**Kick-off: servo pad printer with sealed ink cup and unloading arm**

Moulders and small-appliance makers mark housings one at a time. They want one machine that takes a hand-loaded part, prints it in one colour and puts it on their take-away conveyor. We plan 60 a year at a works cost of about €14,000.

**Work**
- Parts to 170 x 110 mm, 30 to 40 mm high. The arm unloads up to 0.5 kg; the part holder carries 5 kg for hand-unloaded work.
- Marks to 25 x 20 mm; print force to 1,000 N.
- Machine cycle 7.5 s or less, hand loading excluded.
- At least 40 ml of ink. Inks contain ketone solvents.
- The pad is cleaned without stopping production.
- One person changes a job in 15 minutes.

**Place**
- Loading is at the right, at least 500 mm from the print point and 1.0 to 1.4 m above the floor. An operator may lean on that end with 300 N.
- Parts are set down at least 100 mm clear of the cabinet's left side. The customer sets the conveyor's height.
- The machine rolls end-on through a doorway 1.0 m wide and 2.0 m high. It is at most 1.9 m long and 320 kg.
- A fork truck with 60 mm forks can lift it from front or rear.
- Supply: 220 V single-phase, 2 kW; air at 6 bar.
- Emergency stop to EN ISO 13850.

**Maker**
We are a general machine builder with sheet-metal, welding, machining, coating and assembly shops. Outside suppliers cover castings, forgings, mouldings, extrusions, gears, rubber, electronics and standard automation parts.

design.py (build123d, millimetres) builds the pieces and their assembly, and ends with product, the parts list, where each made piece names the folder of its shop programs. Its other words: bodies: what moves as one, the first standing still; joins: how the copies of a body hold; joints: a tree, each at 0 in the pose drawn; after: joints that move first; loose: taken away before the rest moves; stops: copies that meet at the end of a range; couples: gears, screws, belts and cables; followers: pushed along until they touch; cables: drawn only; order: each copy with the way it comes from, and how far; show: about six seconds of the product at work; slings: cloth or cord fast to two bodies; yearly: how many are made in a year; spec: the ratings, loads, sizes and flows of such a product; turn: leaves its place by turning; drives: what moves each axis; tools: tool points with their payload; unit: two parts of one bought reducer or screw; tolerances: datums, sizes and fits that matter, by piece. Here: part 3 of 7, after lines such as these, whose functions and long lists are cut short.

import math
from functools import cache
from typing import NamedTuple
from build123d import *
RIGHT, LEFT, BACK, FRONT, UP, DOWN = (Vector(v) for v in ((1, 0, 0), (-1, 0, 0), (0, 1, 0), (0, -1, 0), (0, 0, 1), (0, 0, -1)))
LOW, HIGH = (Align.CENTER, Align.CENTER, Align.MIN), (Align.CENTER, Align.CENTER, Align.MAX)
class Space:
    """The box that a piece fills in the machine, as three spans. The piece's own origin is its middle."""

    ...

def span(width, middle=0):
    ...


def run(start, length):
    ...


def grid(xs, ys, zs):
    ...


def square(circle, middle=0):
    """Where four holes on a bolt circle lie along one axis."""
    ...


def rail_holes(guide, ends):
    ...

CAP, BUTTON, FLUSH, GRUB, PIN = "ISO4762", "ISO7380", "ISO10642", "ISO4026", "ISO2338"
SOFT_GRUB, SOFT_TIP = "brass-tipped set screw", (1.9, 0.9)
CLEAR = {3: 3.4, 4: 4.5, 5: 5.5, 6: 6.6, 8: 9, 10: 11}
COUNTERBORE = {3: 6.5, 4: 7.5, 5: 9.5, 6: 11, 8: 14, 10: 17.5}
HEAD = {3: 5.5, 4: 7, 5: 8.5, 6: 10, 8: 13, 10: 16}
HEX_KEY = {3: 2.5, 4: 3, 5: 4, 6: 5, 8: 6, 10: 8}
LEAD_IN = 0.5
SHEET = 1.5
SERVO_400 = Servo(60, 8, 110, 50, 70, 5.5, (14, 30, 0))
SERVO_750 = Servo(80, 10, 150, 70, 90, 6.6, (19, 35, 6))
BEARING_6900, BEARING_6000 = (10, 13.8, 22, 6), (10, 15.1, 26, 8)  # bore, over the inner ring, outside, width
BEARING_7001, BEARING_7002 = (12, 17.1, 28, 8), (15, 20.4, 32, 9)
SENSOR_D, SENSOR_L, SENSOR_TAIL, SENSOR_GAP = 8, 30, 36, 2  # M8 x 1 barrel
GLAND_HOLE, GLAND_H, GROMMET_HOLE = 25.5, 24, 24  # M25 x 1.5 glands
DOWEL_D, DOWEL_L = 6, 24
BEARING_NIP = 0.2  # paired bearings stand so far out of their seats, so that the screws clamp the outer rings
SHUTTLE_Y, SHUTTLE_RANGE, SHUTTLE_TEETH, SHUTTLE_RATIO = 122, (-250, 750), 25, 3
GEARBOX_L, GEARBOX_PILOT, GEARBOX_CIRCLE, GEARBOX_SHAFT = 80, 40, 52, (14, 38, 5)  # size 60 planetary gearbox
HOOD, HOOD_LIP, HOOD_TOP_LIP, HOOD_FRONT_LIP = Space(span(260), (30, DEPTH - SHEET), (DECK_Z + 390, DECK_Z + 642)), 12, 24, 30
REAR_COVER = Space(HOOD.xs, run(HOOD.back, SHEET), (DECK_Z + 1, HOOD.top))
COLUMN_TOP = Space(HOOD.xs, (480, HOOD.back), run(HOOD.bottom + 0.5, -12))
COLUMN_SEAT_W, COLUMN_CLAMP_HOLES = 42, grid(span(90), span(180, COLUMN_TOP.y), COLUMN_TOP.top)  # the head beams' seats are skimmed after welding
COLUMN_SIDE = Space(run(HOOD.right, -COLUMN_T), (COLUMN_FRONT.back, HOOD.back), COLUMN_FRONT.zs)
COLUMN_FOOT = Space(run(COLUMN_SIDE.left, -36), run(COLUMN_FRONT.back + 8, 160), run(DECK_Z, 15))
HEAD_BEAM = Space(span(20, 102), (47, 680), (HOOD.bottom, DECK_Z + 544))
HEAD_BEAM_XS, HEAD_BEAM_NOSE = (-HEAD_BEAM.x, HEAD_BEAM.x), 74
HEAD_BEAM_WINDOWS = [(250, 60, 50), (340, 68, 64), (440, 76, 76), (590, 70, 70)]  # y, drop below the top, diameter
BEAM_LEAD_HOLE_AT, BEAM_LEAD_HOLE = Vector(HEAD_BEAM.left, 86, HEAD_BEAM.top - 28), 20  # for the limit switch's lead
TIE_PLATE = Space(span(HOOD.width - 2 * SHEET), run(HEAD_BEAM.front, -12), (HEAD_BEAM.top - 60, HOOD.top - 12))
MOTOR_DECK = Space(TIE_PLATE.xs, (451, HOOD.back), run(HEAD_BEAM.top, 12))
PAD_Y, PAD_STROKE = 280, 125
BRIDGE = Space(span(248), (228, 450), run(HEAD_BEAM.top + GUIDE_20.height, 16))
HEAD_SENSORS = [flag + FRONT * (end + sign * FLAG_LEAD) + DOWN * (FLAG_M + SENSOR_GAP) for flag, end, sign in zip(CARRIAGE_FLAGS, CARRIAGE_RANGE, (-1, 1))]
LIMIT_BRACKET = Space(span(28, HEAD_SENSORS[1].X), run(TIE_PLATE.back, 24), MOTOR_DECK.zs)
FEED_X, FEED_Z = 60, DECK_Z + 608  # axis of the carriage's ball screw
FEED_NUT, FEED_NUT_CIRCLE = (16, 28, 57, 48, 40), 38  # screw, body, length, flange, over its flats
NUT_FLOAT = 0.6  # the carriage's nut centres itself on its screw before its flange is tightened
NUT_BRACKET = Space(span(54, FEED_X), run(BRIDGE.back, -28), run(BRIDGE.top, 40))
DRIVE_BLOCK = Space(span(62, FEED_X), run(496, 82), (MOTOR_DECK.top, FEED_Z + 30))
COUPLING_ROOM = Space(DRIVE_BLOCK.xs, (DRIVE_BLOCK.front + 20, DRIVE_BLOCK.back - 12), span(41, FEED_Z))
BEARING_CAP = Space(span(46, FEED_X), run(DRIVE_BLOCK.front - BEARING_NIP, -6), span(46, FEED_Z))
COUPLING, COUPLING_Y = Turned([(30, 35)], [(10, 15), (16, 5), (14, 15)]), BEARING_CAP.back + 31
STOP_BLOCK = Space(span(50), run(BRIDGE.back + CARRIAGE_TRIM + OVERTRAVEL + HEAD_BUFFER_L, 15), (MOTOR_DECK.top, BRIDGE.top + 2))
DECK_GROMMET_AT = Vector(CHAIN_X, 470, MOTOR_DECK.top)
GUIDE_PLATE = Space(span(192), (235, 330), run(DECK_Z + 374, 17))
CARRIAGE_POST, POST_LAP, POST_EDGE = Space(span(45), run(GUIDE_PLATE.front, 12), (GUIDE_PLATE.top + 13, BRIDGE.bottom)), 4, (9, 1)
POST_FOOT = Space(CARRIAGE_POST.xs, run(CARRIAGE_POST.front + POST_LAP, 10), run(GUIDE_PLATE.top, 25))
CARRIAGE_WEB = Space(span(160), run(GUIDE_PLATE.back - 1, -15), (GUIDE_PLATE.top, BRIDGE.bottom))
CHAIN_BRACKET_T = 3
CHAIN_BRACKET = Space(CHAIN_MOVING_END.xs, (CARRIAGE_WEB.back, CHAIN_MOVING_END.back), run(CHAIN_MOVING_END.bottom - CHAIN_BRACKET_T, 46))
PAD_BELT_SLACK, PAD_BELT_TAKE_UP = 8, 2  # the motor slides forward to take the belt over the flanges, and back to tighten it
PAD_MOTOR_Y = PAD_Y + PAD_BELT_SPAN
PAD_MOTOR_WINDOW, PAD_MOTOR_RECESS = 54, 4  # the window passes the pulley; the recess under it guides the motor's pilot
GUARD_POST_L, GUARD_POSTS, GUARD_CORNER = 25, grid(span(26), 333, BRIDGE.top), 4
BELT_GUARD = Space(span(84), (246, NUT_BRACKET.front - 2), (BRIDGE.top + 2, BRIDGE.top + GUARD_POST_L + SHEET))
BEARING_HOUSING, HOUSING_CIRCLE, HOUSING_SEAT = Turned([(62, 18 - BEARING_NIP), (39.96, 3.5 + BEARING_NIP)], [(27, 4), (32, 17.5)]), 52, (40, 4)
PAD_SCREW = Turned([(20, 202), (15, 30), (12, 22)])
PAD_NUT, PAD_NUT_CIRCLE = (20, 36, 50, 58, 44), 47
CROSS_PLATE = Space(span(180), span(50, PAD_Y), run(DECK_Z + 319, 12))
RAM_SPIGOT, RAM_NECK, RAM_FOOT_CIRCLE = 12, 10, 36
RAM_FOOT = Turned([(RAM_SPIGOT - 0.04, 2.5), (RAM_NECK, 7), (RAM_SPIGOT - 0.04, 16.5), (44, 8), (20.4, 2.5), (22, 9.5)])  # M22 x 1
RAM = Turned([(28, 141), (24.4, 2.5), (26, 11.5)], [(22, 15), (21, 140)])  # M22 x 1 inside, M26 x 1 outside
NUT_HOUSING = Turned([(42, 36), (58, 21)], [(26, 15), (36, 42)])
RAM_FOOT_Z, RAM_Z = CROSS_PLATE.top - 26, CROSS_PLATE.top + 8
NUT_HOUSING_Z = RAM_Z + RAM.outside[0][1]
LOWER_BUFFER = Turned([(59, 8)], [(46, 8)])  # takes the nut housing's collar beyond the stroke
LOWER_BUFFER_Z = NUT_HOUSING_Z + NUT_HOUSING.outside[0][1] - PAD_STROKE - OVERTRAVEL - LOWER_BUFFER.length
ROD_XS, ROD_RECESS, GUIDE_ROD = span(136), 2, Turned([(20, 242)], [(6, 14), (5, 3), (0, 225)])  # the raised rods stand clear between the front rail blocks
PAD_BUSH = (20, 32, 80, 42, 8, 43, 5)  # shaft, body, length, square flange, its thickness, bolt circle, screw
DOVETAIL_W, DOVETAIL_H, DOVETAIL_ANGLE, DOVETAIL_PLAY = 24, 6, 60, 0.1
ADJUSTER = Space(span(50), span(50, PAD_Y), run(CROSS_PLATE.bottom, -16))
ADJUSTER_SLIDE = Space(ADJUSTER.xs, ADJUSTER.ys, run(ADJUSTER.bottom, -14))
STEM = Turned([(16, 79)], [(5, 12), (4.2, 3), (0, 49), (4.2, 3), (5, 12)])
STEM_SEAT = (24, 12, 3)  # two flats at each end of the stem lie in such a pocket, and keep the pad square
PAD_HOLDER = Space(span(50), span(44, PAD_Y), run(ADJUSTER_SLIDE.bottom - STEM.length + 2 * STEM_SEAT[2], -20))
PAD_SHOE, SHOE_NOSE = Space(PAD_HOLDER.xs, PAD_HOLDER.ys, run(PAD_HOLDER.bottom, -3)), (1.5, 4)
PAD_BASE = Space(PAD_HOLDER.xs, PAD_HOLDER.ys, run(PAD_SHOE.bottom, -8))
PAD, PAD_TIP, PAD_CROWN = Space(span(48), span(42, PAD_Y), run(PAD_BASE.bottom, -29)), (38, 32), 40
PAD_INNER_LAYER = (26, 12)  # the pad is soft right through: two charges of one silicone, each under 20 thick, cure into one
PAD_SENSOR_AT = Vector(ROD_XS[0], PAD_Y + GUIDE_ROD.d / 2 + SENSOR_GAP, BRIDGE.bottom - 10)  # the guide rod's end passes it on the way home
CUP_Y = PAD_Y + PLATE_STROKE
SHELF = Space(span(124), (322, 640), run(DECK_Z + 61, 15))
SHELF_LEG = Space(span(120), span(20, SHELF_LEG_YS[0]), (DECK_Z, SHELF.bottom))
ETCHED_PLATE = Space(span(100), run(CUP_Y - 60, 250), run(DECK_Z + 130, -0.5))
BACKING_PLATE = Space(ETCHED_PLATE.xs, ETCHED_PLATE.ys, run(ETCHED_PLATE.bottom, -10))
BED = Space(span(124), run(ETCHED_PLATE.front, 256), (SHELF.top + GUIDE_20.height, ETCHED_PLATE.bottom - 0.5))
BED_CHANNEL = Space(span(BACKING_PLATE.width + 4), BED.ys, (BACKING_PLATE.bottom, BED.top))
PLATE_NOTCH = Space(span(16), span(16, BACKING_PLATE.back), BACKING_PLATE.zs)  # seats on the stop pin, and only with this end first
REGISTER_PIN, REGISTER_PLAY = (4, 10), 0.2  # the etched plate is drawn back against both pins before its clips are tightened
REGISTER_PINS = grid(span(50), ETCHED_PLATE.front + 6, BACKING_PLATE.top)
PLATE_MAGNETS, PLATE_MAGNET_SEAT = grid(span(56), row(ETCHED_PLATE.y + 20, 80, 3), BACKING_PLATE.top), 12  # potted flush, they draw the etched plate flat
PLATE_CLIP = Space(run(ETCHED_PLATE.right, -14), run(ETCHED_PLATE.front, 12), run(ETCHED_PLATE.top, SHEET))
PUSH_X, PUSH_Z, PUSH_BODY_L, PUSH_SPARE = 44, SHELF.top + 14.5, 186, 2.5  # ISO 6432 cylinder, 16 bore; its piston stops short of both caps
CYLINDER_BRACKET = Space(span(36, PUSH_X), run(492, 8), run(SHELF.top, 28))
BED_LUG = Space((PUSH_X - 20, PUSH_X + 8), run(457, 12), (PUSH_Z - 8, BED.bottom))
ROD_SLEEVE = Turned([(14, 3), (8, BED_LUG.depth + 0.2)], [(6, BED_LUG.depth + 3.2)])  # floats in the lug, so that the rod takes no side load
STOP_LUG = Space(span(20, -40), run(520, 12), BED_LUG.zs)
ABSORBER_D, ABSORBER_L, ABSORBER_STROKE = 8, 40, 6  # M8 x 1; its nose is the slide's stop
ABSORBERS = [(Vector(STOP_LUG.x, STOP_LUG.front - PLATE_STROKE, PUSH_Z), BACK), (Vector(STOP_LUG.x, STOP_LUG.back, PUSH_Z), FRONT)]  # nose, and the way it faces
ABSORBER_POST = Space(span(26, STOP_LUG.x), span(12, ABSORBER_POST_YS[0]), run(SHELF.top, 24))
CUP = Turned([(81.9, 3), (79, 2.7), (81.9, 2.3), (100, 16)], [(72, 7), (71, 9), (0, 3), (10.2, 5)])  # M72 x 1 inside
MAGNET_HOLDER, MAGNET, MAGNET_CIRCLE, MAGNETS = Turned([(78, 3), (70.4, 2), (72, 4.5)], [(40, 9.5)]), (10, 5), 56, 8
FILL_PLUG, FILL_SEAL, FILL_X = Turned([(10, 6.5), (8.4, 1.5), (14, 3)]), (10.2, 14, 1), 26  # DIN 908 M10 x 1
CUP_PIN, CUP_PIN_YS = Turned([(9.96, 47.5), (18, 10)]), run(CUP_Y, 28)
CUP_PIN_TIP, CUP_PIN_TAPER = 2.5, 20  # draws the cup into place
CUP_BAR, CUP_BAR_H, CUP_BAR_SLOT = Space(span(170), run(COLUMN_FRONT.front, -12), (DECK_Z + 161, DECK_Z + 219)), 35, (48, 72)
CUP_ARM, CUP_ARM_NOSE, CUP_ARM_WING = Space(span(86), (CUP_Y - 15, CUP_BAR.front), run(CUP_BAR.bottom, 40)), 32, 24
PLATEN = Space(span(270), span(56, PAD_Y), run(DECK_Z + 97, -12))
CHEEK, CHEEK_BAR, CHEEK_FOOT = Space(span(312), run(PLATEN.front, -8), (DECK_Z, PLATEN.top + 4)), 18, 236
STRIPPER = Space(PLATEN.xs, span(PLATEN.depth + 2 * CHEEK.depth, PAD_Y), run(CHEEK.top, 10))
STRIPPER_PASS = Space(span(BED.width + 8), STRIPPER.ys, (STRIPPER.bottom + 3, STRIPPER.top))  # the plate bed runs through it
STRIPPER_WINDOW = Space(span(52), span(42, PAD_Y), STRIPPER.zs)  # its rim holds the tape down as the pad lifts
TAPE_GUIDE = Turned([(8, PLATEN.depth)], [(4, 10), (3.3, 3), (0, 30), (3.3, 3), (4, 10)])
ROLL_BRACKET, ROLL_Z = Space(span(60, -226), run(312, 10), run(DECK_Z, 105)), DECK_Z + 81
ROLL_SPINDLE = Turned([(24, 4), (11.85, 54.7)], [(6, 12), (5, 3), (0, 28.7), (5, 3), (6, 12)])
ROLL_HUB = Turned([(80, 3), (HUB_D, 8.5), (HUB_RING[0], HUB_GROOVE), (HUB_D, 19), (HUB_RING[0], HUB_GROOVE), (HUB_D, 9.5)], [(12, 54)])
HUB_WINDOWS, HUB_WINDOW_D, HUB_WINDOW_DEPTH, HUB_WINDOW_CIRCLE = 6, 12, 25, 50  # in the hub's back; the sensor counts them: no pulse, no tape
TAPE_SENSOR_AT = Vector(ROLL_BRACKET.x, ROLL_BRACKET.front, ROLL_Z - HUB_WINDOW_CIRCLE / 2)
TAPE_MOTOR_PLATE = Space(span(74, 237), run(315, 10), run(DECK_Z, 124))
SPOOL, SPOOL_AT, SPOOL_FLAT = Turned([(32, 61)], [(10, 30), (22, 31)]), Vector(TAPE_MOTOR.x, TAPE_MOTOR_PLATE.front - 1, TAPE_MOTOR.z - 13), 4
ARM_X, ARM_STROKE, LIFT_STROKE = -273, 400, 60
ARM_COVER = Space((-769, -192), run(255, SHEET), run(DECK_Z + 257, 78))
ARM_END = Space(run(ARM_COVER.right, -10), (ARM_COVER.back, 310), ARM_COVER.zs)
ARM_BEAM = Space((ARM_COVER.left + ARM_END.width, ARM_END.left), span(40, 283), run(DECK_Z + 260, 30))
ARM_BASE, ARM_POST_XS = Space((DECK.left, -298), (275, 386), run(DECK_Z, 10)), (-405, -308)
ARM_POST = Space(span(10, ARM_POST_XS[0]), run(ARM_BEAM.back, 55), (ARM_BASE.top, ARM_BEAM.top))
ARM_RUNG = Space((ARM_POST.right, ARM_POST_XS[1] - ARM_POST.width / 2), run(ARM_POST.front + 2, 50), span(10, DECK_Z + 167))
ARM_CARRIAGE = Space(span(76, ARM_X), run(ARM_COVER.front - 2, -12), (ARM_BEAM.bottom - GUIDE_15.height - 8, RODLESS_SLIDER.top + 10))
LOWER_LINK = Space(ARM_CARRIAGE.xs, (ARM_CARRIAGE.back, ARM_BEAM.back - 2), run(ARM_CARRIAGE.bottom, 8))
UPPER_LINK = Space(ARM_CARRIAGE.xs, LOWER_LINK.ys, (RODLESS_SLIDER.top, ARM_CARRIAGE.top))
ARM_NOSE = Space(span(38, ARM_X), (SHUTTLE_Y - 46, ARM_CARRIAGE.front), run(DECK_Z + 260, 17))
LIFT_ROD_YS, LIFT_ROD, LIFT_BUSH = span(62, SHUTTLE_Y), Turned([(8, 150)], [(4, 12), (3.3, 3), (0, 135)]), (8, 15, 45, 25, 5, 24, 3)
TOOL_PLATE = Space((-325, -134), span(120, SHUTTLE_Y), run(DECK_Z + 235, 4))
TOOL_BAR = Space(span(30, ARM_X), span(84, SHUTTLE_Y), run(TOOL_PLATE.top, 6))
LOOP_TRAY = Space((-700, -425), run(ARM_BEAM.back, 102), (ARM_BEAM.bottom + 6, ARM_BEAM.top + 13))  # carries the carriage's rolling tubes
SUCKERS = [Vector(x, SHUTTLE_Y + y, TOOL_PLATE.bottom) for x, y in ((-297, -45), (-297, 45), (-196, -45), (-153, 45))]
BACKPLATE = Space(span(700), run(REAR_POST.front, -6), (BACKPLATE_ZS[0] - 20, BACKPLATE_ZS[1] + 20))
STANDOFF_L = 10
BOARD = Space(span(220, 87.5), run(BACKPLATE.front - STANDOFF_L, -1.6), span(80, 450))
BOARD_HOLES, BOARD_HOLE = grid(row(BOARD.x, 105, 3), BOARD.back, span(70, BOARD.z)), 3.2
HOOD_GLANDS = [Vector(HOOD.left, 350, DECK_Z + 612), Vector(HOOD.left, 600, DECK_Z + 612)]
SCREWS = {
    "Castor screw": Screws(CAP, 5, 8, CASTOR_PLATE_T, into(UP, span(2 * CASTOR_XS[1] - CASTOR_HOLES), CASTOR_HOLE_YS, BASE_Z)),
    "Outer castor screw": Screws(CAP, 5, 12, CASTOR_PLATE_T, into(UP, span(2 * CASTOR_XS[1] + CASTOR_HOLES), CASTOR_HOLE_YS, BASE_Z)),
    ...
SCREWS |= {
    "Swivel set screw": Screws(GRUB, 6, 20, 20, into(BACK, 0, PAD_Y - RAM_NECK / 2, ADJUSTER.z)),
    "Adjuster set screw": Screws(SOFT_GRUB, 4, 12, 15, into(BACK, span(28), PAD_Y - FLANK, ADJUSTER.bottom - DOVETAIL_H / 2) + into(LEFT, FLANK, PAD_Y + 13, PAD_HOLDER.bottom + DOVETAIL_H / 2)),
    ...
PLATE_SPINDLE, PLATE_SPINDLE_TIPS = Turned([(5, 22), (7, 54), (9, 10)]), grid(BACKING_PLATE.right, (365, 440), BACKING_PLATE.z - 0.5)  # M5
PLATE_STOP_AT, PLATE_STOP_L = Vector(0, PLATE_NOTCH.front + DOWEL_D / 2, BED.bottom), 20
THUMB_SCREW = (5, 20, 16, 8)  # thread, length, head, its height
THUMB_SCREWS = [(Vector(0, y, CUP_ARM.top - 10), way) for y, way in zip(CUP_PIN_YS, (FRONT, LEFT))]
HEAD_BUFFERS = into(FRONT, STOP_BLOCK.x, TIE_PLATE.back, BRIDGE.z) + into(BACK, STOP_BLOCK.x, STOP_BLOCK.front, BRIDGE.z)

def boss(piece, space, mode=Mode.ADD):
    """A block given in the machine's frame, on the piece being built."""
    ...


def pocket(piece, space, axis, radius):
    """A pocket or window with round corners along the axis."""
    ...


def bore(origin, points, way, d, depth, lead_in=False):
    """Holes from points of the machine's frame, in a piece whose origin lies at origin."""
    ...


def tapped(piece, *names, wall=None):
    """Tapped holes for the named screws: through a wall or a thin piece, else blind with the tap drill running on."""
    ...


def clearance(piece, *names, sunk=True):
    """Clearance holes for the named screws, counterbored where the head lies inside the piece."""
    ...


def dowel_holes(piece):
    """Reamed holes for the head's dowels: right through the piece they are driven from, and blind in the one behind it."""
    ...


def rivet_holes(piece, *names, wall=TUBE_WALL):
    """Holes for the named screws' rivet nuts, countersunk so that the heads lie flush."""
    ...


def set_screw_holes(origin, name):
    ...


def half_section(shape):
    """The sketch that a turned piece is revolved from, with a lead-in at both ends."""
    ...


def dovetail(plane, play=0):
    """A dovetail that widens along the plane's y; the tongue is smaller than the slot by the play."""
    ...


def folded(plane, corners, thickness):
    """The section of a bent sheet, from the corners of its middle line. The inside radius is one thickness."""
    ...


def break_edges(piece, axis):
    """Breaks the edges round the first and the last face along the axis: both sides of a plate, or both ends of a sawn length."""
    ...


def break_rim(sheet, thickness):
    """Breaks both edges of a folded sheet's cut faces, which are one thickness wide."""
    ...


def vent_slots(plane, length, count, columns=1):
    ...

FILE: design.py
def make_column_side():
    with BuildPart() as plate:
        Box(*COLUMN_SIDE.size)
        tapped(COLUMN_SIDE, "Hood screw")
    return plate.part


def make_column_top():
    with BuildPart() as plate:
        Box(*COLUMN_TOP.size)
        pocket(COLUMN_TOP, Space(span(130), span(140, COLUMN_TOP.y), COLUMN_TOP.zs), Axis.Z, 20)
        for edge in COLUMN_TOP.xs:
            boss(COLUMN_TOP, Space(span(2 * COLUMN_SEAT_W, edge), COLUMN_TOP.ys, (HEAD_BEAM.bottom, COLUMN_TOP.top)), Mode.SUBTRACT)
        bore(COLUMN_TOP.at, COLUMN_CLAMP_HOLES, DOWN, CLEAR[6], COLUMN_TOP.height)
        clearance(COLUMN_TOP, "Head beam screw")
        dowel_holes(COLUMN_TOP)
        tapped(COLUMN_TOP, "Earth screw")
    return plate.part


def make_column_foot():
    with BuildPart() as bar:
        Box(*COLUMN_FOOT.size)
        tapped(COLUMN_FOOT, "Column screw")
    return bar.part


def make_head_beam():
    y, z = HEAD_BEAM.depth / 2, HEAD_BEAM.height / 2
    with BuildPart() as beam:
        with BuildSketch(Plane.YZ):
            Polygon((-y, z), (-y, z - HEAD_BEAM_NOSE), (COLUMN_TOP.front - HEAD_BEAM.y, -z), (y, -z), (y, z), align=None)
            for at, drop, d in HEAD_BEAM_WINDOWS:
                with Locations((at - HEAD_BEAM.y, z - drop)):
                    Circle(d / 2, mode=Mode.SUBTRACT)
        extrude(amount=HEAD_BEAM.width / 2, both=True)
        bore(HEAD_BEAM.at, [BEAM_LEAD_HOLE_AT], RIGHT, BEAM_LEAD_HOLE, HEAD_BEAM.width)
        tapped(HEAD_BEAM, "Head beam screw", "Head rail screw", "Tie plate screw", "Motor deck screw")
        dowel_holes(HEAD_BEAM)
    return beam.part


def make_tie_plate():
    seat = [(FEED_X, TIE_PLATE.back, FEED_Z)]
    with BuildPart() as plate:
        Box(*TIE_PLATE.size)
        fillet(plate.edges().filter_by(Axis.Y), 5)
        pocket(TIE_PLATE, Space((-40, 75), TIE_PLATE.ys, run(TIE_PLATE.bottom + 20, 58)), Axis.Y, 12)
        bore(TIE_PLATE.at, seat, FRONT, BEARING_6000[2], BEARING_6000[3] + 0.5, lead_in=True)  # 6000 bearing, free to float
        bore(TIE_PLATE.at, seat, FRONT, 20, TIE_PLATE.depth)
        bore(TIE_PLATE.at, [HEAD_BUFFERS[0][0]], FRONT, 5, TIE_PLATE.depth)
        clearance(TIE_PLATE, "Tie plate screw", "Limit bracket screw")
        dowel_holes(TIE_PLATE)
        tapped(TIE_PLATE, "Hood screw")
    return plate.part


def make_limit_bracket():
    with BuildPart() as bracket:
        Box(*LIMIT_BRACKET.size)
        bore(LIMIT_BRACKET.at, HEAD_SENSORS[1:], DOWN, SENSOR_D, SENSOR_L)
        tapped(LIMIT_BRACKET, "Limit bracket screw")
    return bracket.part


def make_motor_deck():
    with BuildPart() as plate:
        Box(*MOTOR_DECK.size)
        pocket(MOTOR_DECK, Space((-75, 10), span(140, 600), MOTOR_DECK.zs), Axis.Z, 15)
        bore(MOTOR_DECK.at, [DECK_GROMMET_AT], DOWN, GROMMET_HOLE, MOTOR_DECK.height, lead_in=True)
        bore(MOTOR_DECK.at, HEAD_SENSORS[:1], DOWN, SENSOR_D, SENSOR_L)
        clearance(MOTOR_DECK, "Motor deck screw", "Drive block screw", "Stop block screw", "Chain screw")
        dowel_holes(MOTOR_DECK)
        tapped(MOTOR_DECK, "Hood screw")
    return plate.part


def make_drive_block():
    front, back = [(FEED_X, DRIVE_BLOCK.front, FEED_Z)], [(FEED_X, DRIVE_BLOCK.back, FEED_Z)]
    with BuildPart() as block:
        Box(*DRIVE_BLOCK.size)
        pocket(DRIVE_BLOCK, COUPLING_ROOM, Axis.X, 8.5)
        bore(DRIVE_BLOCK.at, front, BACK, BEARING_7001[2], 2 * BEARING_7001[3] - BEARING_NIP, lead_in=True)  # two 7001 bearings
        bore(DRIVE_BLOCK.at, front, BACK, 23, DRIVE_BLOCK.depth)
        bore(DRIVE_BLOCK.at, back, FRONT, COUPLING.d + 4, DRIVE_BLOCK.back - COUPLING_ROOM.y)
        bore(DRIVE_BLOCK.at, back, FRONT, SERVO_400.pilot, 4, lead_in=True)  # pilot of a 60 mm servo
        tapped(DRIVE_BLOCK, "Drive block screw", "Bearing cap screw", "Carriage motor screw")
        dowel_holes(DRIVE_BLOCK)
    return block.part


def make_bearing_cap():
    with BuildPart() as cap:
        Box(*BEARING_CAP.size)
        fillet(cap.edges().filter_by(Axis.Y), 5)
        bore(BEARING_CAP.at, [(FEED_X, BEARING_CAP.front, FEED_Z)], BACK, 23, BEARING_CAP.depth)
        clearance(BEARING_CAP, "Bearing cap screw")
    return cap.part


def make_stop_block():
    with BuildPart() as block:
        Box(*STOP_BLOCK.size)
        bore(STOP_BLOCK.at, [HEAD_BUFFERS[1][0]], BACK, 5, STOP_BLOCK.depth)
        tapped(STOP_BLOCK, "Stop block screw")
    return block.part


def hood_top(dressed=True):
    y, z = (SHEET - HOOD.depth) / 2, (HOOD.height - SHEET) / 2
    with BuildPart() as hood:
        extrude(folded(Plane.YZ, [(HOOD.depth / 2, z), (y, z), (y, -z), (HOOD_FRONT_LIP - HOOD.depth / 2, -z)], SHEET), HOOD.width / 2 - SHEET, both=True)
        if dressed:
            break_rim(hood, SHEET)
        clearance(HOOD, "Hood top screw")
    return hood.part


def make_hood():
    return hood_top()


def hood_side(sign, dressed=True):
    """The right side is welded to the hood. The left stays on the head with its conduits, and the hood is screwed to its upper lip."""
    x, z = sign * (HOOD.width - SHEET) / 2, (SHEET - HOOD.height) / 2
    top = [(x, HOOD.height / 2)] if sign > 0 else [(HOOD.left + HOOD_TOP_LIP, -z - SHEET), (x, -z - SHEET)]
    with BuildPart() as side:
        extrude(folded(Plane.XZ, [*top, (x, z), (sign * (HOOD.width / 2 - HOOD_LIP), z)], SHEET), HOOD.depth / 2, both=True)
        boss(HOOD, Space(HOOD.xs, run(HOOD.front, HOOD_FRONT_LIP + 2), run(HOOD.bottom, 3 * SHEET)), Mode.SUBTRACT)  # a lip starts behind a relief
        if sign < 0:
            boss(HOOD, Space(HOOD.xs, run(HOOD.front, HOOD_FRONT_LIP + 2), run(HOOD.top, -4 * SHEET)), Mode.SUBTRACT)
        boss(HOOD, Space(span(SHEET, x), run(HOOD.front, HOOD_FRONT_LIP), HOOD.zs))
        fillet(side.edges().filter_by(Axis.X).group_by(Axis.Y)[0], 2 * SHEET)
        if dressed:
            break_rim(side, SHEET)
        if sign < 0:
            rivet_holes(HOOD, "Hood top screw", wall=SHEET)
            bore(HOOD.at, HOOD_GLANDS, RIGHT, GLAND_HOLE, SHEET)
        clearance(HOOD, "Hood screw", "Panel earth screw")
    return side.part


def make_left_hood_side():
    return hood_side(-1)


def make_right_hood_side():
    return hood_side(1)


def make_rear_cover():
    with BuildPart() as cover:
        Box(*REAR_COVER.size)
        fillet(cover.edges().filter_by(Axis.Y), 2 * SHEET)
        extrude(vent_slots(Plane.XZ.shift_origin((0, 0, FEED_Z - 8 - REAR_COVER.z)), 60, 4, 3), SHEET, both=True, mode=Mode.SUBTRACT)
        break_edges(cover, Axis.Y)
        clearance(REAR_COVER, "Hood screw", "Panel earth screw")
    return cover.part


# ================================================================ carriage and pad slide
def make_bridge():
    slot, pitch = PAD_BELT_SLACK + PAD_BELT_TAKE_UP, 2 * square(SERVO_750.circle)[1]
    motor_seat = Plane((0, PAD_MOTOR_Y + PAD_BELT_TAKE_UP - slot / 2 - BRIDGE.y, -BRIDGE.height / 2))
    with BuildPart() as bridge:
        Box(*BRIDGE.size)
        with BuildSketch(motor_seat):  # for the 70 pilot of an 80 frame servo; it opens into the four screw slots
            SlotCenterToCenter(slot, SERVO_750.pilot + 0.2, rotation=90)
            RectangleRounded(pitch + CLEAR[6], pitch + CLEAR[6] - slot, CLEAR[6] / 2)
        extrude(amount=PAD_MOTOR_RECESS, mode=Mode.SUBTRACT)
        with BuildSketch(motor_seat):
            SlotCenterToCenter(slot, PAD_MOTOR_WINDOW, rotation=90)
            with GridLocations(pitch, pitch, 2, 2):
                SlotCenterToCenter(slot, CLEAR[6], rotation=90)
        extrude(amount=BRIDGE.height, mode=Mode.SUBTRACT)
        bore(BRIDGE.at, [(0, PAD_Y, BRIDGE.bottom)], UP, *HOUSING_SEAT, lead_in=True)
        bore(BRIDGE.at, [(0, PAD_Y, BRIDGE.bottom)], UP, BEARING_HOUSING.inside[0][0], BRIDGE.height)
        bore(BRIDGE.at, GUARD_POSTS, DOWN, 4, BRIDGE.height)
        clearance(BRIDGE, "Bridge screw", "Web top screw", "Bearing housing screw")
        tapped(BRIDGE, "Nut bracket screw", "Home flag screw")
        dowel_holes(BRIDGE)
    return bridge.part


def make_belt_guard():
    x, y, z = (BELT_GUARD.width - SHEET) / 2, (BELT_GUARD.depth - SHEET) / 2, BELT_GUARD.height / 2
    with BuildPart() as guard:
        extrude(folded(Plane.XZ, [(-x, -z), (-x, z - SHEET / 2), (x, z - SHEET / 2), (x, -z)], SHEET), BELT_GUARD.depth / 2 - GUARD_CORNER, both=True)
        extrude(folded(Plane.YZ, [(-y, -z), (-y, z - SHEET / 2), (y, z - SHEET / 2), (y, -z)], SHEET), BELT_GUARD.width / 2 - GUARD_CORNER, both=True)
        clearance(BELT_GUARD, "Belt guard screw")
    return guard.part


def make_nut_bracket():
    with BuildPart() as bracket:
        Box(*NUT_BRACKET.size)
        bore(NUT_BRACKET.at, [(FEED_X, NUT_BRACKET.back, FEED_Z)], FRONT, FEED_NUT[1] + NUT_FLOAT, NUT_BRACKET.depth)
        clearance(NUT_BRACKET, "Nut bracket screw")
        tapped(NUT_BRACKET, "Carriage nut screw")
    return bracket.part


def make_carriage_post():
    with BuildPart() as post:
        Box(*CARRIAGE_POST.size)
        boss(CARRIAGE_POST, POST_FOOT, Mode.SUBTRACT)
        for x in span(CARRIAGE_POST.width - POST_EDGE[0]):
            boss(CARRIAGE_POST, Space(span(POST_EDGE[0], x), run(CARRIAGE_POST.front, POST_EDGE[1]), CARRIAGE_POST.zs), Mode.SUBTRACT)
        tapped(CARRIAGE_POST, "Web top screw")
        clearance(CARRIAGE_POST, "Post screw", sunk=False)
    return post.part


def make_post_foot():
    with BuildPart() as foot:
        Box(*POST_FOOT.size)
        tapped(POST_FOOT, "Web foot screw", "Post screw")
    return foot.part


def make_carriage_web():
    with BuildPart() as web:
        Box(*CARRIAGE_WEB.size)
        bore(CARRIAGE_WEB.at, [PAD_SENSOR_AT], BACK, SENSOR_D, CARRIAGE_WEB.back - PAD_SENSOR_AT.Y)
        tapped(CARRIAGE_WEB, "Web top screw", "Web foot screw", "Chain screw")
        dowel_holes(CARRIAGE_WEB)
    return web.part


def make_chain_bracket():
    y, z = (CHAIN_BRACKET_T - CHAIN_BRACKET.depth) / 2, (CHAIN_BRACKET_T - CHAIN_BRACKET.height) / 2
    with BuildPart() as bracket:
        extrude(folded(Plane.YZ, [(y, CHAIN_BRACKET.height / 2), (y, z), (CHAIN_BRACKET.depth / 2, z)], CHAIN_BRACKET_T), CHAIN_BRACKET.width / 2, both=True)
        clearance(CHAIN_BRACKET, "Chain screw", sunk=False)
    return bracket.part


def make_guide_plate():
    with BuildPart() as plate:
        Box(*GUIDE_PLATE.size)
        fillet(plate.edges().filter_by(Axis.Z), 3)
        bore(GUIDE_PLATE.at, grid(ROD_XS, PAD_Y, GUIDE_PLATE.bottom), UP, PAD_BUSH[1], GUIDE_PLATE.height, lead_in=True)
        bore(GUIDE_PLATE.at, [(0, PAD_Y, GUIDE_PLATE.bottom)], UP, RAM_FOOT.d + 2, GUIDE_PLATE.height)
        bore(GUIDE_PLATE.at, [(0, GUIDE_PLATE.front, GUIDE_PLATE.z)], BACK, 4.2, 10)
        bore(GUIDE_PLATE.at, [(0, PAD_Y, LOWER_BUFFER_Z)], UP, LOWER_BUFFER.d + 2, GUIDE_PLATE.height)
        clearance(GUIDE_PLATE, "Web foot screw")
        dowel_holes(GUIDE_PLATE)
        tapped(GUIDE_PLATE, "Pad bush screw", wall=GUIDE_PLATE.height)
    return plate.part


def make_bearing_housing():
    with BuildPart() as housing:
        revolve(half_section(BEARING_HOUSING), Axis.Z)  # two 7002 bearings
        with PolarLocations(HOUSING_CIRCLE / 2, 4, 45):
            Hole(SCREWS["Bearing housing screw"].m / 2)
    return housing.part


def make_nut_housing():
    with BuildPart() as housing:
        revolve(half_section(NUT_HOUSING), Axis.Z)
        with Locations((0, 0, NUT_HOUSING.length)), PolarLocations(PAD_NUT_CIRCLE / 2, 4, 45):
            CounterBoreHole(4.2 / 2, 5 / 2, 12, 14.5)  # M5 and its tap drill
        set_screw_holes(Vector(0, PAD_Y, NUT_HOUSING_Z), "Nut housing set screw")
    return housing.part


def make_ram():
    with BuildPart() as ram:
        revolve(half_section(RAM), Axis.Z)
        set_screw_holes(Vector(0, PAD_Y, RAM_Z), "Ram set screw")
    return ram.part


def make_ram_foot():
    with BuildPart() as foot:
        revolve(half_section(RAM_FOOT), Axis.Z)
        with PolarLocations(RAM_FOOT_CIRCLE / 2, 4, 45):
            Hole(SCREWS["Ram foot screw"].m / 2)
    return foot.part


def make_guide_rod():
    with BuildPart() as rod:
        revolve(half_section(GUIDE_ROD), Axis.Z)
    return rod.part


def make_cross_plate():
    with BuildPart() as plate:
        Box(*CROSS_PLATE.size)
        fillet(plate.edges().filter_by(Axis.Z), 2)
        bore(CROSS_PLATE.at, [(0, PAD_Y, CROSS_PLATE.top)], DOWN, RAM_SPIGOT, CROSS_PLATE.height, lead_in=True)
        bore(CROSS_PLATE.at, grid(ROD_XS, PAD_Y, CROSS_PLATE.top), DOWN, GUIDE_ROD.d + 0.3, ROD_RECESS)
        clearance(CROSS_PLATE, "Guide rod screw", "Ram foot screw")
    return plate.part


def make_adjuster_body():
    with BuildPart() as body:
        Box(*ADJUSTER.size)
        extrude(dovetail(Plane((0, 0, -ADJUSTER.height / 2), x_dir=FRONT, z_dir=RIGHT), DOVETAIL_PLAY), ADJUSTER.width / 2, both=True)
        bore(ADJUSTER.at, [(0, PAD_Y, ADJUSTER.top)], DOWN, RAM_SPIGOT, ADJUSTER.height + DOVETAIL_H, lead_in=True)
        set_screw_holes(ADJUSTER.at, "Swivel set screw")
    return body.part


def stem_seat(z):
    return Space(span(STEM_SEAT[0]), span(STEM_SEAT[1], PAD_Y), span(2 * STEM_SEAT[2], z))


def make_adjuster_slide():
    with BuildPart() as slide:
        Box(*ADJUSTER_SLIDE.size)
        extrude(dovetail(Plane((0, 0, ADJUSTER_SLIDE.height / 2), x_dir=FRONT, z_dir=RIGHT)), ADJUSTER.width, both=True, mode=Mode.SUBTRACT)
        pocket(ADJUSTER_SLIDE, stem_seat(ADJUSTER_SLIDE.bottom), Axis.Z, 4.5)
        clearance(ADJUSTER_SLIDE, "Stem top screw")
        set_screw_holes(ADJUSTER_SLIDE.at, "Adjuster set screw")
    return slide.part


def make_pad_stem():
    with BuildPart() as stem:
        revolve(half_section(STEM), Axis.Z)
        with Locations(*grid(0, span(STEM_SEAT[1] - 0.04 + STEM.d), (0, STEM.length))):
            Box(STEM.d, STEM.d, 2 * STEM_SEAT[2] + 1, mode=Mode.SUBTRACT)
    return stem.part


def make_pad_holder():
    with BuildPart() as holder:
        Box(*PAD_HOLDER.size)
        extrude(dovetail(Plane.XZ.shift_origin((0, 0, -PAD_HOLDER.height / 2))), PAD_HOLDER.depth, both=True, mode=Mode.SUBTRACT)
        bore(PAD_HOLDER.at, [(17, PAD_HOLDER.front, PAD_HOLDER.bottom + 5)], BACK, 3.3, 8)
        pocket(PAD_HOLDER, stem_seat(PAD_HOLDER.top), Axis.Z, 4.5)
        clearance(PAD_HOLDER, "Stem foot screw")
        tapped(PAD_HOLDER, "Pad stop screw")
        set_screw_holes(PAD_HOLDER.at, "Adjuster set screw")
    return holder.part


def make_pad_shoe():
    x, y = DOVETAIL_W / 2, PAD_SHOE.depth / 2
    with BuildPart() as shoe:
        Box(*PAD_SHOE.size)
        extrude(dovetail(Plane.XZ.shift_origin((0, 0, PAD_SHOE.height / 2)), DOVETAIL_PLAY), PAD_SHOE.depth / 2, both=True)
        with BuildSketch(Plane.XY.offset(PAD_SHOE.height / 2)):  # the tongue's nose leads it into the holder
            Polygon((x - SHOE_NOSE[0], y), (x, y - SHOE_NOSE[1]), (x, y), align=None)
            mirror(about=Plane.YZ)
        extrude(amount=DOVETAIL_H, mode=Mode.SUBTRACT)
        with Locations((0, 0, PAD_SHOE.height / 2 + DOVETAIL_H)):
            CounterBoreHole(CLEAR[5] / 2, COUNTERBORE[5] / 2, PAD_SHOE.height + DOVETAIL_H - SCREWS["Pad base screw"].grip)
    return shoe.part


def make_pad_base():
    with BuildPart() as base:
        Box(*PAD_BASE.size)
        fillet(base.edges().filter_by(Axis.Z), 3)
        tapped(PAD_BASE, "Pad base screw")
    return base.part


def make_pad_inner_layer():
    d, height = PAD_INNER_LAYER
    with BuildPart() as layer:
        with BuildSketch(Plane.XZ):
            with BuildLine():
                rim = TangentArc((0, -height), (d / 2, 0), tangent=(1, 0))
                Polyline(rim @ 1, (0, 0), rim @ 0)
            make_face()
        revolve(axis=Axis.Z)
    return layer.part


def make_pad():
    inner = make_pad_inner_layer()
    with BuildPart() as pad:
        with BuildSketch():
            RectangleRounded(PAD.width, PAD.depth, 6)
        with BuildSketch(Plane.XY.offset(-PAD.height - 1)):
            RectangleRounded(*PAD_TIP, 9)
        loft()
        with Locations((0, 0, PAD_CROWN - PAD.height)):  # the crown rolls the air out from the middle
            Sphere(PAD_CROWN, rotation=(90, 0, 0), mode=Mode.INTERSECT)
        fillet(pad.faces().filter_by(GeomType.SPHERE).edges(), 4)
        add(inner, mode=Mode.SUBTRACT)
    return pad.part


# ================================================================ ink cup and sliding plate
def make_shelf():
    with BuildPart() as shelf:
        Box(*SHELF.size)
        clearance(SHELF, "Shelf screw", "Cylinder bracket screw")
        tapped(SHELF, "Plate rail screw")
    return shelf.part


def make_shelf_leg():
    with BuildPart() as leg:
        Box(*SHELF_LEG.size)
        tapped(SHELF_LEG, "Shelf screw", "Shelf leg screw")
    return leg.part


def make_plate_bed():
    with BuildPart() as bed:
        Box(*BED.size)
        boss(BED, BED_CHANNEL, Mode.SUBTRACT)
        bore(BED.at, PLATE_SPINDLE_TIPS, RIGHT, 5, BED.right - BACKING_PLATE.right)
        bore(BED.at, [(0, PLATE_STOP_AT.Y, BED_CHANNEL.bottom)], DOWN, DOWEL_D, BED.height, lead_in=True)
        set_screw_holes(BED.at, "Register screw")
        clearance(BED, "Bed screw", "Bed lug screw")
    return bed.part


def make_bed_lug():
    with BuildPart() as lug:
        Box(*BED_LUG.size)
        bore(BED_LUG.at, [(PUSH_X, BED_LUG.back, PUSH_Z)], FRONT, ROD_SLEEVE.outside[1][0] + 1, BED_LUG.depth)
        tapped(BED_LUG, "Bed lug screw")
    return lug.part


def make_stop_lug():
    with BuildPart() as lug:
        Box(*STOP_LUG.size)
        tapped(STOP_LUG, "Bed lug screw")
    return lug.part


def make_absorber_post():
    with BuildPart() as post:
        Box(*ABSORBER_POST.size)
        bore(ABSORBER_POST.at, [ABSORBERS[0][0]], FRONT, ABSORBER_D, ABSORBER_L)
        tapped(ABSORBER_POST, "Cylinder bracket screw")
    return post.part

def make_cylinder_bracket():
    with BuildPart() as bracket:
        Box(*CYLINDER_BRACKET.size)
        bore(CYLINDER_BRACKET.at, [(PUSH_X, CYLINDER_BRACKET.back, PUSH_Z)], FRONT, 16.5, CYLINDER_BRACKET.depth)  # clears the M16 x 1.5 nose, ISO 6432
        tapped(CYLINDER_BRACKET, "Cylinder bracket screw")
    return bracket.part


def make_backing_plate():
    with BuildPart() as plate:
        Box(*BACKING_PLATE.size)
        fillet(plate.edges().filter_by(Axis.Z), 2)
        pocket(BACKING_PLATE, PLATE_NOTCH, Axis.Z, 4.5)
        bore(BACKING_PLATE.at, REGISTER_PINS, DOWN, REGISTER_PIN[0], BACKING_PLATE.height, lead_in=True)
        bore(BACKING_PLATE.at, PLATE_MAGNETS, DOWN, PLATE_MAGNET_SEAT, MAGNET[1])
        tapped(BACKING_PLATE, "Plate clip screw")
    return plate.part


def make_etched_plate():
    d, (hole, slot) = REGISTER_PIN[0] + REGISTER_PLAY, [pin - ETCHED_PLATE.at for pin in REGISTER_PINS]
    with BuildPart() as plate:  # the job's image, 0.024 deep, is left off
        Box(*ETCHED_PLATE.size)
        fillet(plate.edges().filter_by(Axis.Z), 2)
        with BuildSketch():  # a hole and a slot for the register pins
            with Locations((hole.X, hole.Y)):
                Circle(d / 2)
            with Locations((slot.X, slot.Y)):
                SlotCenterToCenter(2, d)
        extrude(amount=ETCHED_PLATE.height, both=True, mode=Mode.SUBTRACT)
        clearance(ETCHED_PLATE, "Plate clip screw")
    return plate.part


def make_plate_clip():
    with BuildPart() as clip:
        Box(*PLATE_CLIP.size)
        fillet(clip.edges().filter_by(Axis.Z), 2)
        clearance(PLATE_CLIP, "Plate clip screw")
    return clip.part


def make_ink_cup():
    with BuildPart() as cup:
        revolve(half_section(CUP), Axis.Z)
        with Locations((FILL_X, 0, CUP.length)):
            Hole(FILL_PLUG.outside[0][0] / 2, 10)
        with Locations((0, CUP_PIN_YS[1] - CUP_Y, CUP.length)):  # the second pin keeps the cup from turning
            Hole(CLEAR[10] / 2, CUP.inside[-1][1])
    return cup.part


def make_magnet_holder():
    with BuildPart() as holder:
        revolve(half_section(MAGNET_HOLDER), Axis.Z)
        with PolarLocations(MAGNET_CIRCLE / 2, MAGNETS):
            Hole(MAGNET[0] / 2 + 0.05, MAGNET[1])
    return holder.part


def make_cup_pin():
    r = CUP_PIN.outside[0][0] / 2
    with BuildPart() as pin:
        revolve(half_section(CUP_PIN), Axis.Z)
        with BuildSketch(Plane.XZ):
            Polygon((r - CUP_PIN_TIP * math.tan(math.radians(CUP_PIN_TAPER)), 0), (r, 0), (r, CUP_PIN_TIP), align=None)
        revolve(axis=Axis.Z, mode=Mode.SUBTRACT)
    return pin.part


def make_cup_bar():
    screws = SCREWS["Cup bar screw"]
    with BuildPart() as bar:
        with BuildSketch(Plane.XZ) as outline:
            Rectangle(CUP_ARM.width + 4, CUP_BAR.height)
            with Locations((0, (CUP_BAR.height - CUP_BAR_H) / 2)):
                Rectangle(CUP_BAR.width, CUP_BAR_H)
            fillet(outline.vertices(), 3.5)
        extrude(amount=CUP_BAR.depth / 2, both=True)
        for width, depth in ((CLEAR[screws.m], CUP_BAR.depth), (COUNTERBORE[screws.m], CUP_BAR.depth - screws.grip)):  # the bar slides to centre the cup on the plate
            with BuildSketch(Plane.XZ.offset(CUP_BAR.depth / 2)):
                with Locations(*grid(span(sum(CUP_BAR_SLOT)), (CUP_BAR.height - CUP_BAR_H) / 2, 0)):
                    SlotCenterToCenter(CUP_BAR_SLOT[1] - CUP_BAR_SLOT[0], width)
            extrude(amount=-depth, mode=Mode.SUBTRACT)
        tapped(CUP_BAR, "Cup arm screw")
    return bar.part


def make_cup_arm():
    with BuildPart() as arm:
        with BuildSketch() as outline:
            Rectangle(CUP_ARM_NOSE, CUP_ARM.depth)
            with Locations((0, (CUP_ARM.depth - CUP_ARM_WING) / 2)):
                Rectangle(CUP_ARM.width, CUP_ARM_WING)
            fillet([corner for corner in outline.vertices() if abs(corner.X) < CUP_ARM_NOSE], 8.5)
        extrude(amount=CUP_ARM.height / 2, both=True)
        bore(CUP_ARM.at, grid(0, CUP_PIN_YS, CUP_ARM.top), DOWN, 10, CUP_ARM.height, lead_in=True)
        for point, way in THUMB_SCREWS:
            bore(CUP_ARM.at, [point], way, THUMB_SCREW[0], CUP_ARM_NOSE / 2)
        clearance(CUP_ARM, "Cup arm screw", sunk=False)
    return arm.part


# ================================================================ tape cleaner
def make_platen():
    with BuildPart() as platen:
        Box(*PLATEN.size)
        tapped(PLATEN, "Platen screw")
    return platen.part


def make_platen_cheek():
    with BuildPart() as cheek:
        with BuildSketch(Plane.XZ) as outline:
            Rectangle(CHEEK_FOOT, CHEEK.height)
            with Locations((0, (CHEEK.height - CHEEK_BAR) / 2)):
                Rectangle(CHEEK.width, CHEEK_BAR)
            fillet([corner for corner in outline.vertices() if corner.Y > 0], 6)
            with Locations((0, -8)):
                RectangleRounded(160, 45, 12, mode=Mode.SUBTRACT)
        extrude(amount=CHEEK.depth / 2, both=True)
        clearance(CHEEK, "Platen screw", "Tape guide screw")
        tapped(CHEEK, "Cheek screw", "Stripper screw")
    return cheek.part


def make_stripper_plate():
    with BuildPart() as plate:
        Box(*STRIPPER.size)
        boss(STRIPPER, STRIPPER_PASS, Mode.SUBTRACT)
        pocket(STRIPPER, STRIPPER_WINDOW, Axis.Z, 7)
        clearance(STRIPPER, "Stripper screw")
    return plate.part


def make_tape_guide():
    with BuildPart() as guide:
        revolve(half_section(TAPE_GUIDE), Axis.Z)
    return guide.part


def make_roll_bracket():
    with BuildPart() as bracket:
        Box(*ROLL_BRACKET.size)
        fillet(bracket.edges().filter_by(Axis.Y).group_by(Axis.Z)[-1], 20)
        bore(ROLL_BRACKET.at, [TAPE_SENSOR_AT], BACK, SENSOR_D, SENSOR_L)
        clearance(ROLL_BRACKET, "Roll spindle screw")
        tapped(ROLL_BRACKET, "Tape bracket screw")
    return bracket.part


def make_roll_spindle():
    with BuildPart() as spindle:
        revolve(half_section(ROLL_SPINDLE), Axis.Z)
    return spindle.part


def make_roll_hub():
    with BuildPart() as hub:
        revolve(half_section(ROLL_HUB), Axis.Z)  # takes a 76 mm tape core
        with PolarLocations(HUB_WINDOW_CIRCLE / 2, HUB_WINDOWS):
            Cylinder(HUB_WINDOW_D / 2, HUB_WINDOW_DEPTH, align=LOW, mode=Mode.SUBTRACT)
    return hub.part


def make_tape_motor_plate():
    with BuildPart() as plate:
        Box(*TAPE_MOTOR_PLATE.size)
        fillet(plate.edges().filter_by(Axis.Y).group_by(Axis.Z)[-1], 6)
        bore(TAPE_MOTOR_PLATE.at, [SPOOL_AT], BACK, 14, 2 * TAPE_MOTOR_PLATE.depth)
        clearance(TAPE_MOTOR_PLATE, "Tape motor screw")
        tapped(TAPE_MOTOR_PLATE, "Tape bracket screw")
    return plate.part


def make_spool():
    with BuildPart() as spool:
        revolve(half_section(SPOOL), Axis.Z)
        bore(Vector(), [(0, 0, SPOOL_AT.Y - SCREWS["Spool set screw"].entries[0][0].Y)], BACK, 4, SPOOL.d)
    return spool.part


# ================================================================ unloading arm
def make_arm_base():
    with BuildPart() as base:
        Box(*ARM_BASE.size)
        fillet(base.edges().filter_by(Axis.Z), 4)
        clearance(ARM_BASE, "Arm base screw", "Arm post screw")
    return base.part


def make_arm_post():
    with BuildPart() as post:
        Box(*ARM_POST.size)
        clearance(ARM_POST, "Arm rung screw")
        tapped(ARM_POST, "Arm post screw", "Arm beam screw")
    return post.part


def make_arm_rung():
    with BuildPart() as rung:
        Box(*ARM_RUNG.size)
        tapped(ARM_RUNG, "Arm rung screw")
    return rung.part


def make_arm_beam():
    with BuildPart() as beam:
        Box(*ARM_BEAM.size)
        clearance(ARM_BEAM, "Arm beam screw")
        tapped(ARM_BEAM, "Arm rail screw", "Arm end screw", "Traverse cylinder screw", "Arm cover screw")
    return beam.part


def make_arm_end_plate():
    with BuildPart() as plate:
        Box(*ARM_END.size)
        clearance(ARM_END, "Arm end screw")
        tapped(ARM_END, "Arm cover screw")
    return plate.part


def make_arm_cover():
    with BuildPart() as cover:
        Box(*ARM_COVER.size)
        fillet(cover.edges().filter_by(Axis.Y), 1)
        break_edges(cover, Axis.Y)
        clearance(ARM_COVER, "Arm cover screw")
    return cover.part


def loop_tray(dressed=True):
    y, z = (SHEET - LOOP_TRAY.depth) / 2, (LOOP_TRAY.height - SHEET) / 2
    with BuildPart() as tray:
        extrude(folded(Plane.YZ, [(y, -LOOP_TRAY.height / 2), (y, z), (LOOP_TRAY.depth / 2, z)], SHEET), LOOP_TRAY.width / 2, both=True)
        if dressed:
            break_rim(tray, SHEET)
        clearance(LOOP_TRAY, "Arm cover screw", sunk=False)
        rivet_holes(LOOP_TRAY, "Stay screw", wall=SHEET)
    return tray.part


def make_loop_tray():
    return loop_tray()


def make_arm_carriage_plate():
    with BuildPart() as plate:
        Box(*ARM_CARRIAGE.size)
        clearance(ARM_CARRIAGE, "Arm carriage screw", "Arm nose screw")
    return plate.part


def make_lower_link():
    with BuildPart() as link:
        Box(*LOWER_LINK.size)
        clearance(LOWER_LINK, "Lower link screw")
        tapped(LOWER_LINK, "Arm carriage screw")
    return link.part


def make_upper_link():
    with BuildPart() as link:
        Box(*UPPER_LINK.size)
        clearance(UPPER_LINK, "Upper link screw")
        tapped(UPPER_LINK, "Arm carriage screw", "Stay screw")
    return link.part


def make_arm_nose():
    with BuildPart() as nose:
        Box(*ARM_NOSE.size)
        fillet(nose.edges().filter_by(Axis.Z).group_by(Axis.Y)[0], 3)
        bore(ARM_NOSE.at, grid(ARM_X, LIFT_ROD_YS, ARM_NOSE.bottom), UP, LIFT_BUSH[1], ARM_NOSE.height, lead_in=True)
        bore(ARM_NOSE.at, [(ARM_X, SHUTTLE_Y, ARM_NOSE.bottom)], UP, 11, ARM_NOSE.height)
        clearance(ARM_NOSE, "Lift cylinder screw")
        tapped(ARM_NOSE, "Arm nose screw", "Lift bush screw")
    return nose.part


def make_lift_rod():
    with BuildPart() as rod:
        revolve(half_section(LIFT_ROD), Axis.Z)
    return rod.part


def make_tool_bar():
    with BuildPart() as bar:
        Box(*TOOL_BAR.size)
        fillet(bar.edges().filter_by(Axis.Z), 3)
        clearance(TOOL_BAR, "Lift rod screw", "Piston rod screw")
    return bar.part


def make_tool_plate():
    with BuildPart() as plate:
        Box(*TOOL_PLATE.size)
        fillet(plate.edges().filter_by(Axis.Z), 2)
        bore(TOOL_PLATE.at, SUCKERS, UP, CLEAR[6], TOOL_PLATE.height)
        clearance(TOOL_PLATE, "Lift rod screw", "Piston rod screw")
    return plate.part


# ================================================================ switchgear
def make_backplate():
    with BuildPart() as plate:
        Box(*BACKPLATE.size)
        fillet(plate.edges().filter_by(Axis.Y), 6)
        bore(BACKPLATE.at, [point + BACK * STANDOFF_L for point in BOARD_HOLES], BACK, 3, BACKPLATE.depth)
        clearance(BACKPLATE, "Backplate screw")
        tapped(BACKPLATE, "DIN rail screw", "Duct screw", "Driver screw", "Manifold screw", "Earth bar screw")
    return plate.part


def make_output_board():
    with BuildPart() as board:
        Box(BOARD.width, BOARD.height, BOARD.depth, align=LOW)
        with Locations(*[(point.X - BOARD.x, point.Z - BOARD.z) for point in BOARD_HOLES]):
            Hole(BOARD_HOLE / 2)
    return board.part


# ================================================================ bought parts, to their catalogue sizes
def rod(d, z0, z1, mode=Mode.ADD):
    with Locations((0, 0, (z0 + z1) / 2)):
        Cylinder(d / 2, abs(z1 - z0), mode=mode)


def prism(width, depth, z0, z1, mode=Mode.ADD):
    with Locations((0, 0, (z0 + z1) / 2)):
        Box(width, depth, abs(z1 - z0), mode=mode)


def hexagon(flats, z0, z1, mode=Mode.ADD):
    with BuildSketch(Plane.XY.offset(z0)) as outline:
        RegularPolygon(flats / 2, 6, major_radius=False)
    extrude(outline.sketch, z1 - z0, mode=mode)


def key(shaft, width, z0, z1, mode=Mode.ADD):
    """A parallel key, or its keyway, that stands 2 proud of a shaft toward +x."""
    with Locations((shaft / 2, 0, (z0 + z1) / 2)):
        Box(4, width, z1 - z0, mode=mode)


@cache
def make_screw(standard, m, length):
    with BuildPart() as screw:
        rod(m, -length, 0)
        if standard == CAP:
            rod(HEAD[m], 0, m)
            hexagon(HEX_KEY[m], 0.45 * m, m, Mode.SUBTRACT)
        elif standard == BUTTON:
            with BuildSketch(Plane.XZ):
                with BuildLine():
                    rim = 0.95 * m if m < 6 else 0.875 * m
                    Polyline((0.4 * m, 0.55 * m), (0, 0.55 * m), (0, 0), (rim, 0))
                    RadiusArc((rim, 0), (0.4 * m, 0.55 * m), -m)
                make_face()
            revolve(axis=Axis.Z)
            hexagon(0.6 * m, 0.2 * m, m, Mode.SUBTRACT)
        elif standard == FLUSH:
            Cone(m / 2, 1.12 * m, 0.62 * m, align=HIGH)
            hexagon(0.6 * m, -0.45 * m, 0, Mode.SUBTRACT)
        elif standard == SOFT_GRUB:
            rod(m, -length, SOFT_TIP[1] - length, Mode.SUBTRACT)
            chamfer(screw.edges().sort_by(Axis.Z)[0], 0.12 * m)
            rod(SOFT_TIP[0], -length, SOFT_TIP[1] - length)
            hexagon(m / 2, -m / 2, 0, Mode.SUBTRACT)
        else:
            chamfer(screw.edges().sort_by(Axis.Z)[0], 0.12 * m)
            hexagon(m / 2, -m / 2, 0, Mode.SUBTRACT)
    return screw.part


def make_nut(m, flats, height):
    with BuildPart() as nut:
        hexagon(flats, 0, height)
        Hole(m / 2)
    return nut.part


def make_ring(inside, outside, height):
    with BuildPart() as ring:
        rod(outside, 0, height)
        Hole(inside / 2)
    return ring.part


def make_round(shape):
    with BuildPart() as part:
        revolve(half_section(shape), Axis.Z)
    return part.part


def make_inner_ring(bearing):
    return make_ring(bearing[0], bearing[1], bearing[3])


def make_outer_ring(bearing):
    _, inner, outside, width = bearing
    with BuildPart() as ring:
        rod(outside, 0, width)
        Hole(inner / 2 + 0.1)
        for z in (0, width - 0.3):  # the seals lie a little inside the faces
            rod(outside - 4, z, z + 0.3, Mode.SUBTRACT)
    return ring.part


def make_lock_nut(m, outside):
    with BuildPart() as nut:
        rod(m + 5, 0, 1)
        rod(outside, 1, 8)
        Hole(m / 2)
        with PolarLocations(outside / 2, 4):
            Box(3, 3, 20, mode=Mode.SUBTRACT)
    return nut.part


def rail_section(guide, play):
    w, h, n = guide.rail[0] / 2 + play, guide.rail[1], guide.rail[2] / 2 + play
    half = [(w, -play), (w, 0.45 * h), (n, 0.63 * h), (w, 0.8 * h), (w, h + play)]
    with BuildSketch(Plane.YZ) as section:
        Polygon(*half, *[(-y, z) for y, z in half[::-1]], align=None)
    return section.sketch


def make_rail(guide, ends):
    length = ends[1] - ends[0]
    with BuildPart() as rail:
        extrude(rail_section(guide, 0), length / 2, both=True)
        with Locations(*grid(rail_holes(guide, span(length)), 0, guide.rail[1])):
            CounterBoreHole(guide.hole[0] / 2, guide.hole[1] / 2, guide.hole[2])
    return rail.part


def make_block(guide):
    length, steel, width = guide.block
    with BuildPart() as block:
        prism(steel, width, guide.gap, guide.height)
        prism(length, width - 1, guide.gap, guide.height - 1)  # end caps and wipers
        extrude(rail_section(guide, 0.1), length, both=True, mode=Mode.SUBTRACT)
        with Locations((0, 0, guide.height)), GridLocations(*guide.pattern, 2, 2):
            Hole(guide.thread[0] / 2, guide.thread[1])
    return block.part


def servo_sockets(servo):
    """Where the power and the encoder lead plug in, in the motor's frame."""
    return grid(-servo.flange / 2 - 10, 0, (45 - servo.length, 14 - servo.length))


def make_servo_stator(servo):
    with BuildPart() as stator:
        prism(servo.flange, servo.flange, -servo.length, 0)
        chamfer(stator.edges().filter_by(Axis.Z), 3)
        with PolarLocations(servo.circle / 2 + 4, 4, 45):  # corner reliefs for the screws
            rod(21, -servo.length, -servo.flange_t, Mode.SUBTRACT)
        rod(servo.pilot - 0.04, 0, 3)
        with PolarLocations(servo.circle / 2, 4, 45):
            Hole(servo.hole / 2)
        with Locations(*[socket + RIGHT * 5 for socket in servo_sockets(servo)]):
            Box(10, 20, 16)
        rod(servo.shaft[0] + 0.1, 24 - servo.length, 3, Mode.SUBTRACT)
        rod(0.55 * servo.flange + 1, -72.2, -13.8, Mode.SUBTRACT)
    return stator.part


def make_servo_rotor(servo):
    d, length, key_w = servo.shaft
    with BuildPart() as rotor:
        rod(d, 25 - servo.length, length)
        chamfer(rotor.edges().sort_by(Axis.Z)[-1], LEAD_IN)
        rod(0.55 * servo.flange, -72, -14)
        if key_w:
            key(d, key_w, 10, length - 1)
    return rotor.part


def make_gearbox_case():
    with BuildPart() as case:
        rod(SERVO_400.flange - 1, -GEARBOX_L, 0)
        prism(SERVO_400.flange, SERVO_400.flange, -GEARBOX_L, 28 - GEARBOX_L)
        rod(GEARBOX_PILOT - 0.04, 0, 3)
        rod(SERVO_400.pilot, -GEARBOX_L, 3.5 - GEARBOX_L, Mode.SUBTRACT)
        rod(26.1, -GEARBOX_L, -40, Mode.SUBTRACT)
        rod(40.1, -40, -13.9, Mode.SUBTRACT)
        Hole(GEARBOX_SHAFT[0] / 2 + 0.05)
        with PolarLocations(GEARBOX_CIRCLE / 2, 4, 45):
            rod(5, -10, 0, Mode.SUBTRACT)
        with PolarLocations(SERVO_400.circle / 2, 4, 45):
            rod(5, -GEARBOX_L, 10 - GEARBOX_L, Mode.SUBTRACT)
    return case.part


def make_gearbox_output():
    d, length, key_w = GEARBOX_SHAFT
    with BuildPart() as carrier:
        rod(d, -14, length)
        rod(40, -39.9, -14)
        key(d, key_w, 17, length - 1)
    return carrier.part


def make_gearbox_input():
    with BuildPart() as hub:
        rod(26, 4 - GEARBOX_L, -40.1)
        rod(SERVO_400.shaft[0], -GEARBOX_L, 0, Mode.SUBTRACT)
    return hub.part


def make_pad_ball_screw():
    with BuildPart() as screw:
        revolve(half_section(PAD_SCREW), Axis.Z)
        add(make_pad_screw_key(), mode=Mode.SUBTRACT)
    return screw.part
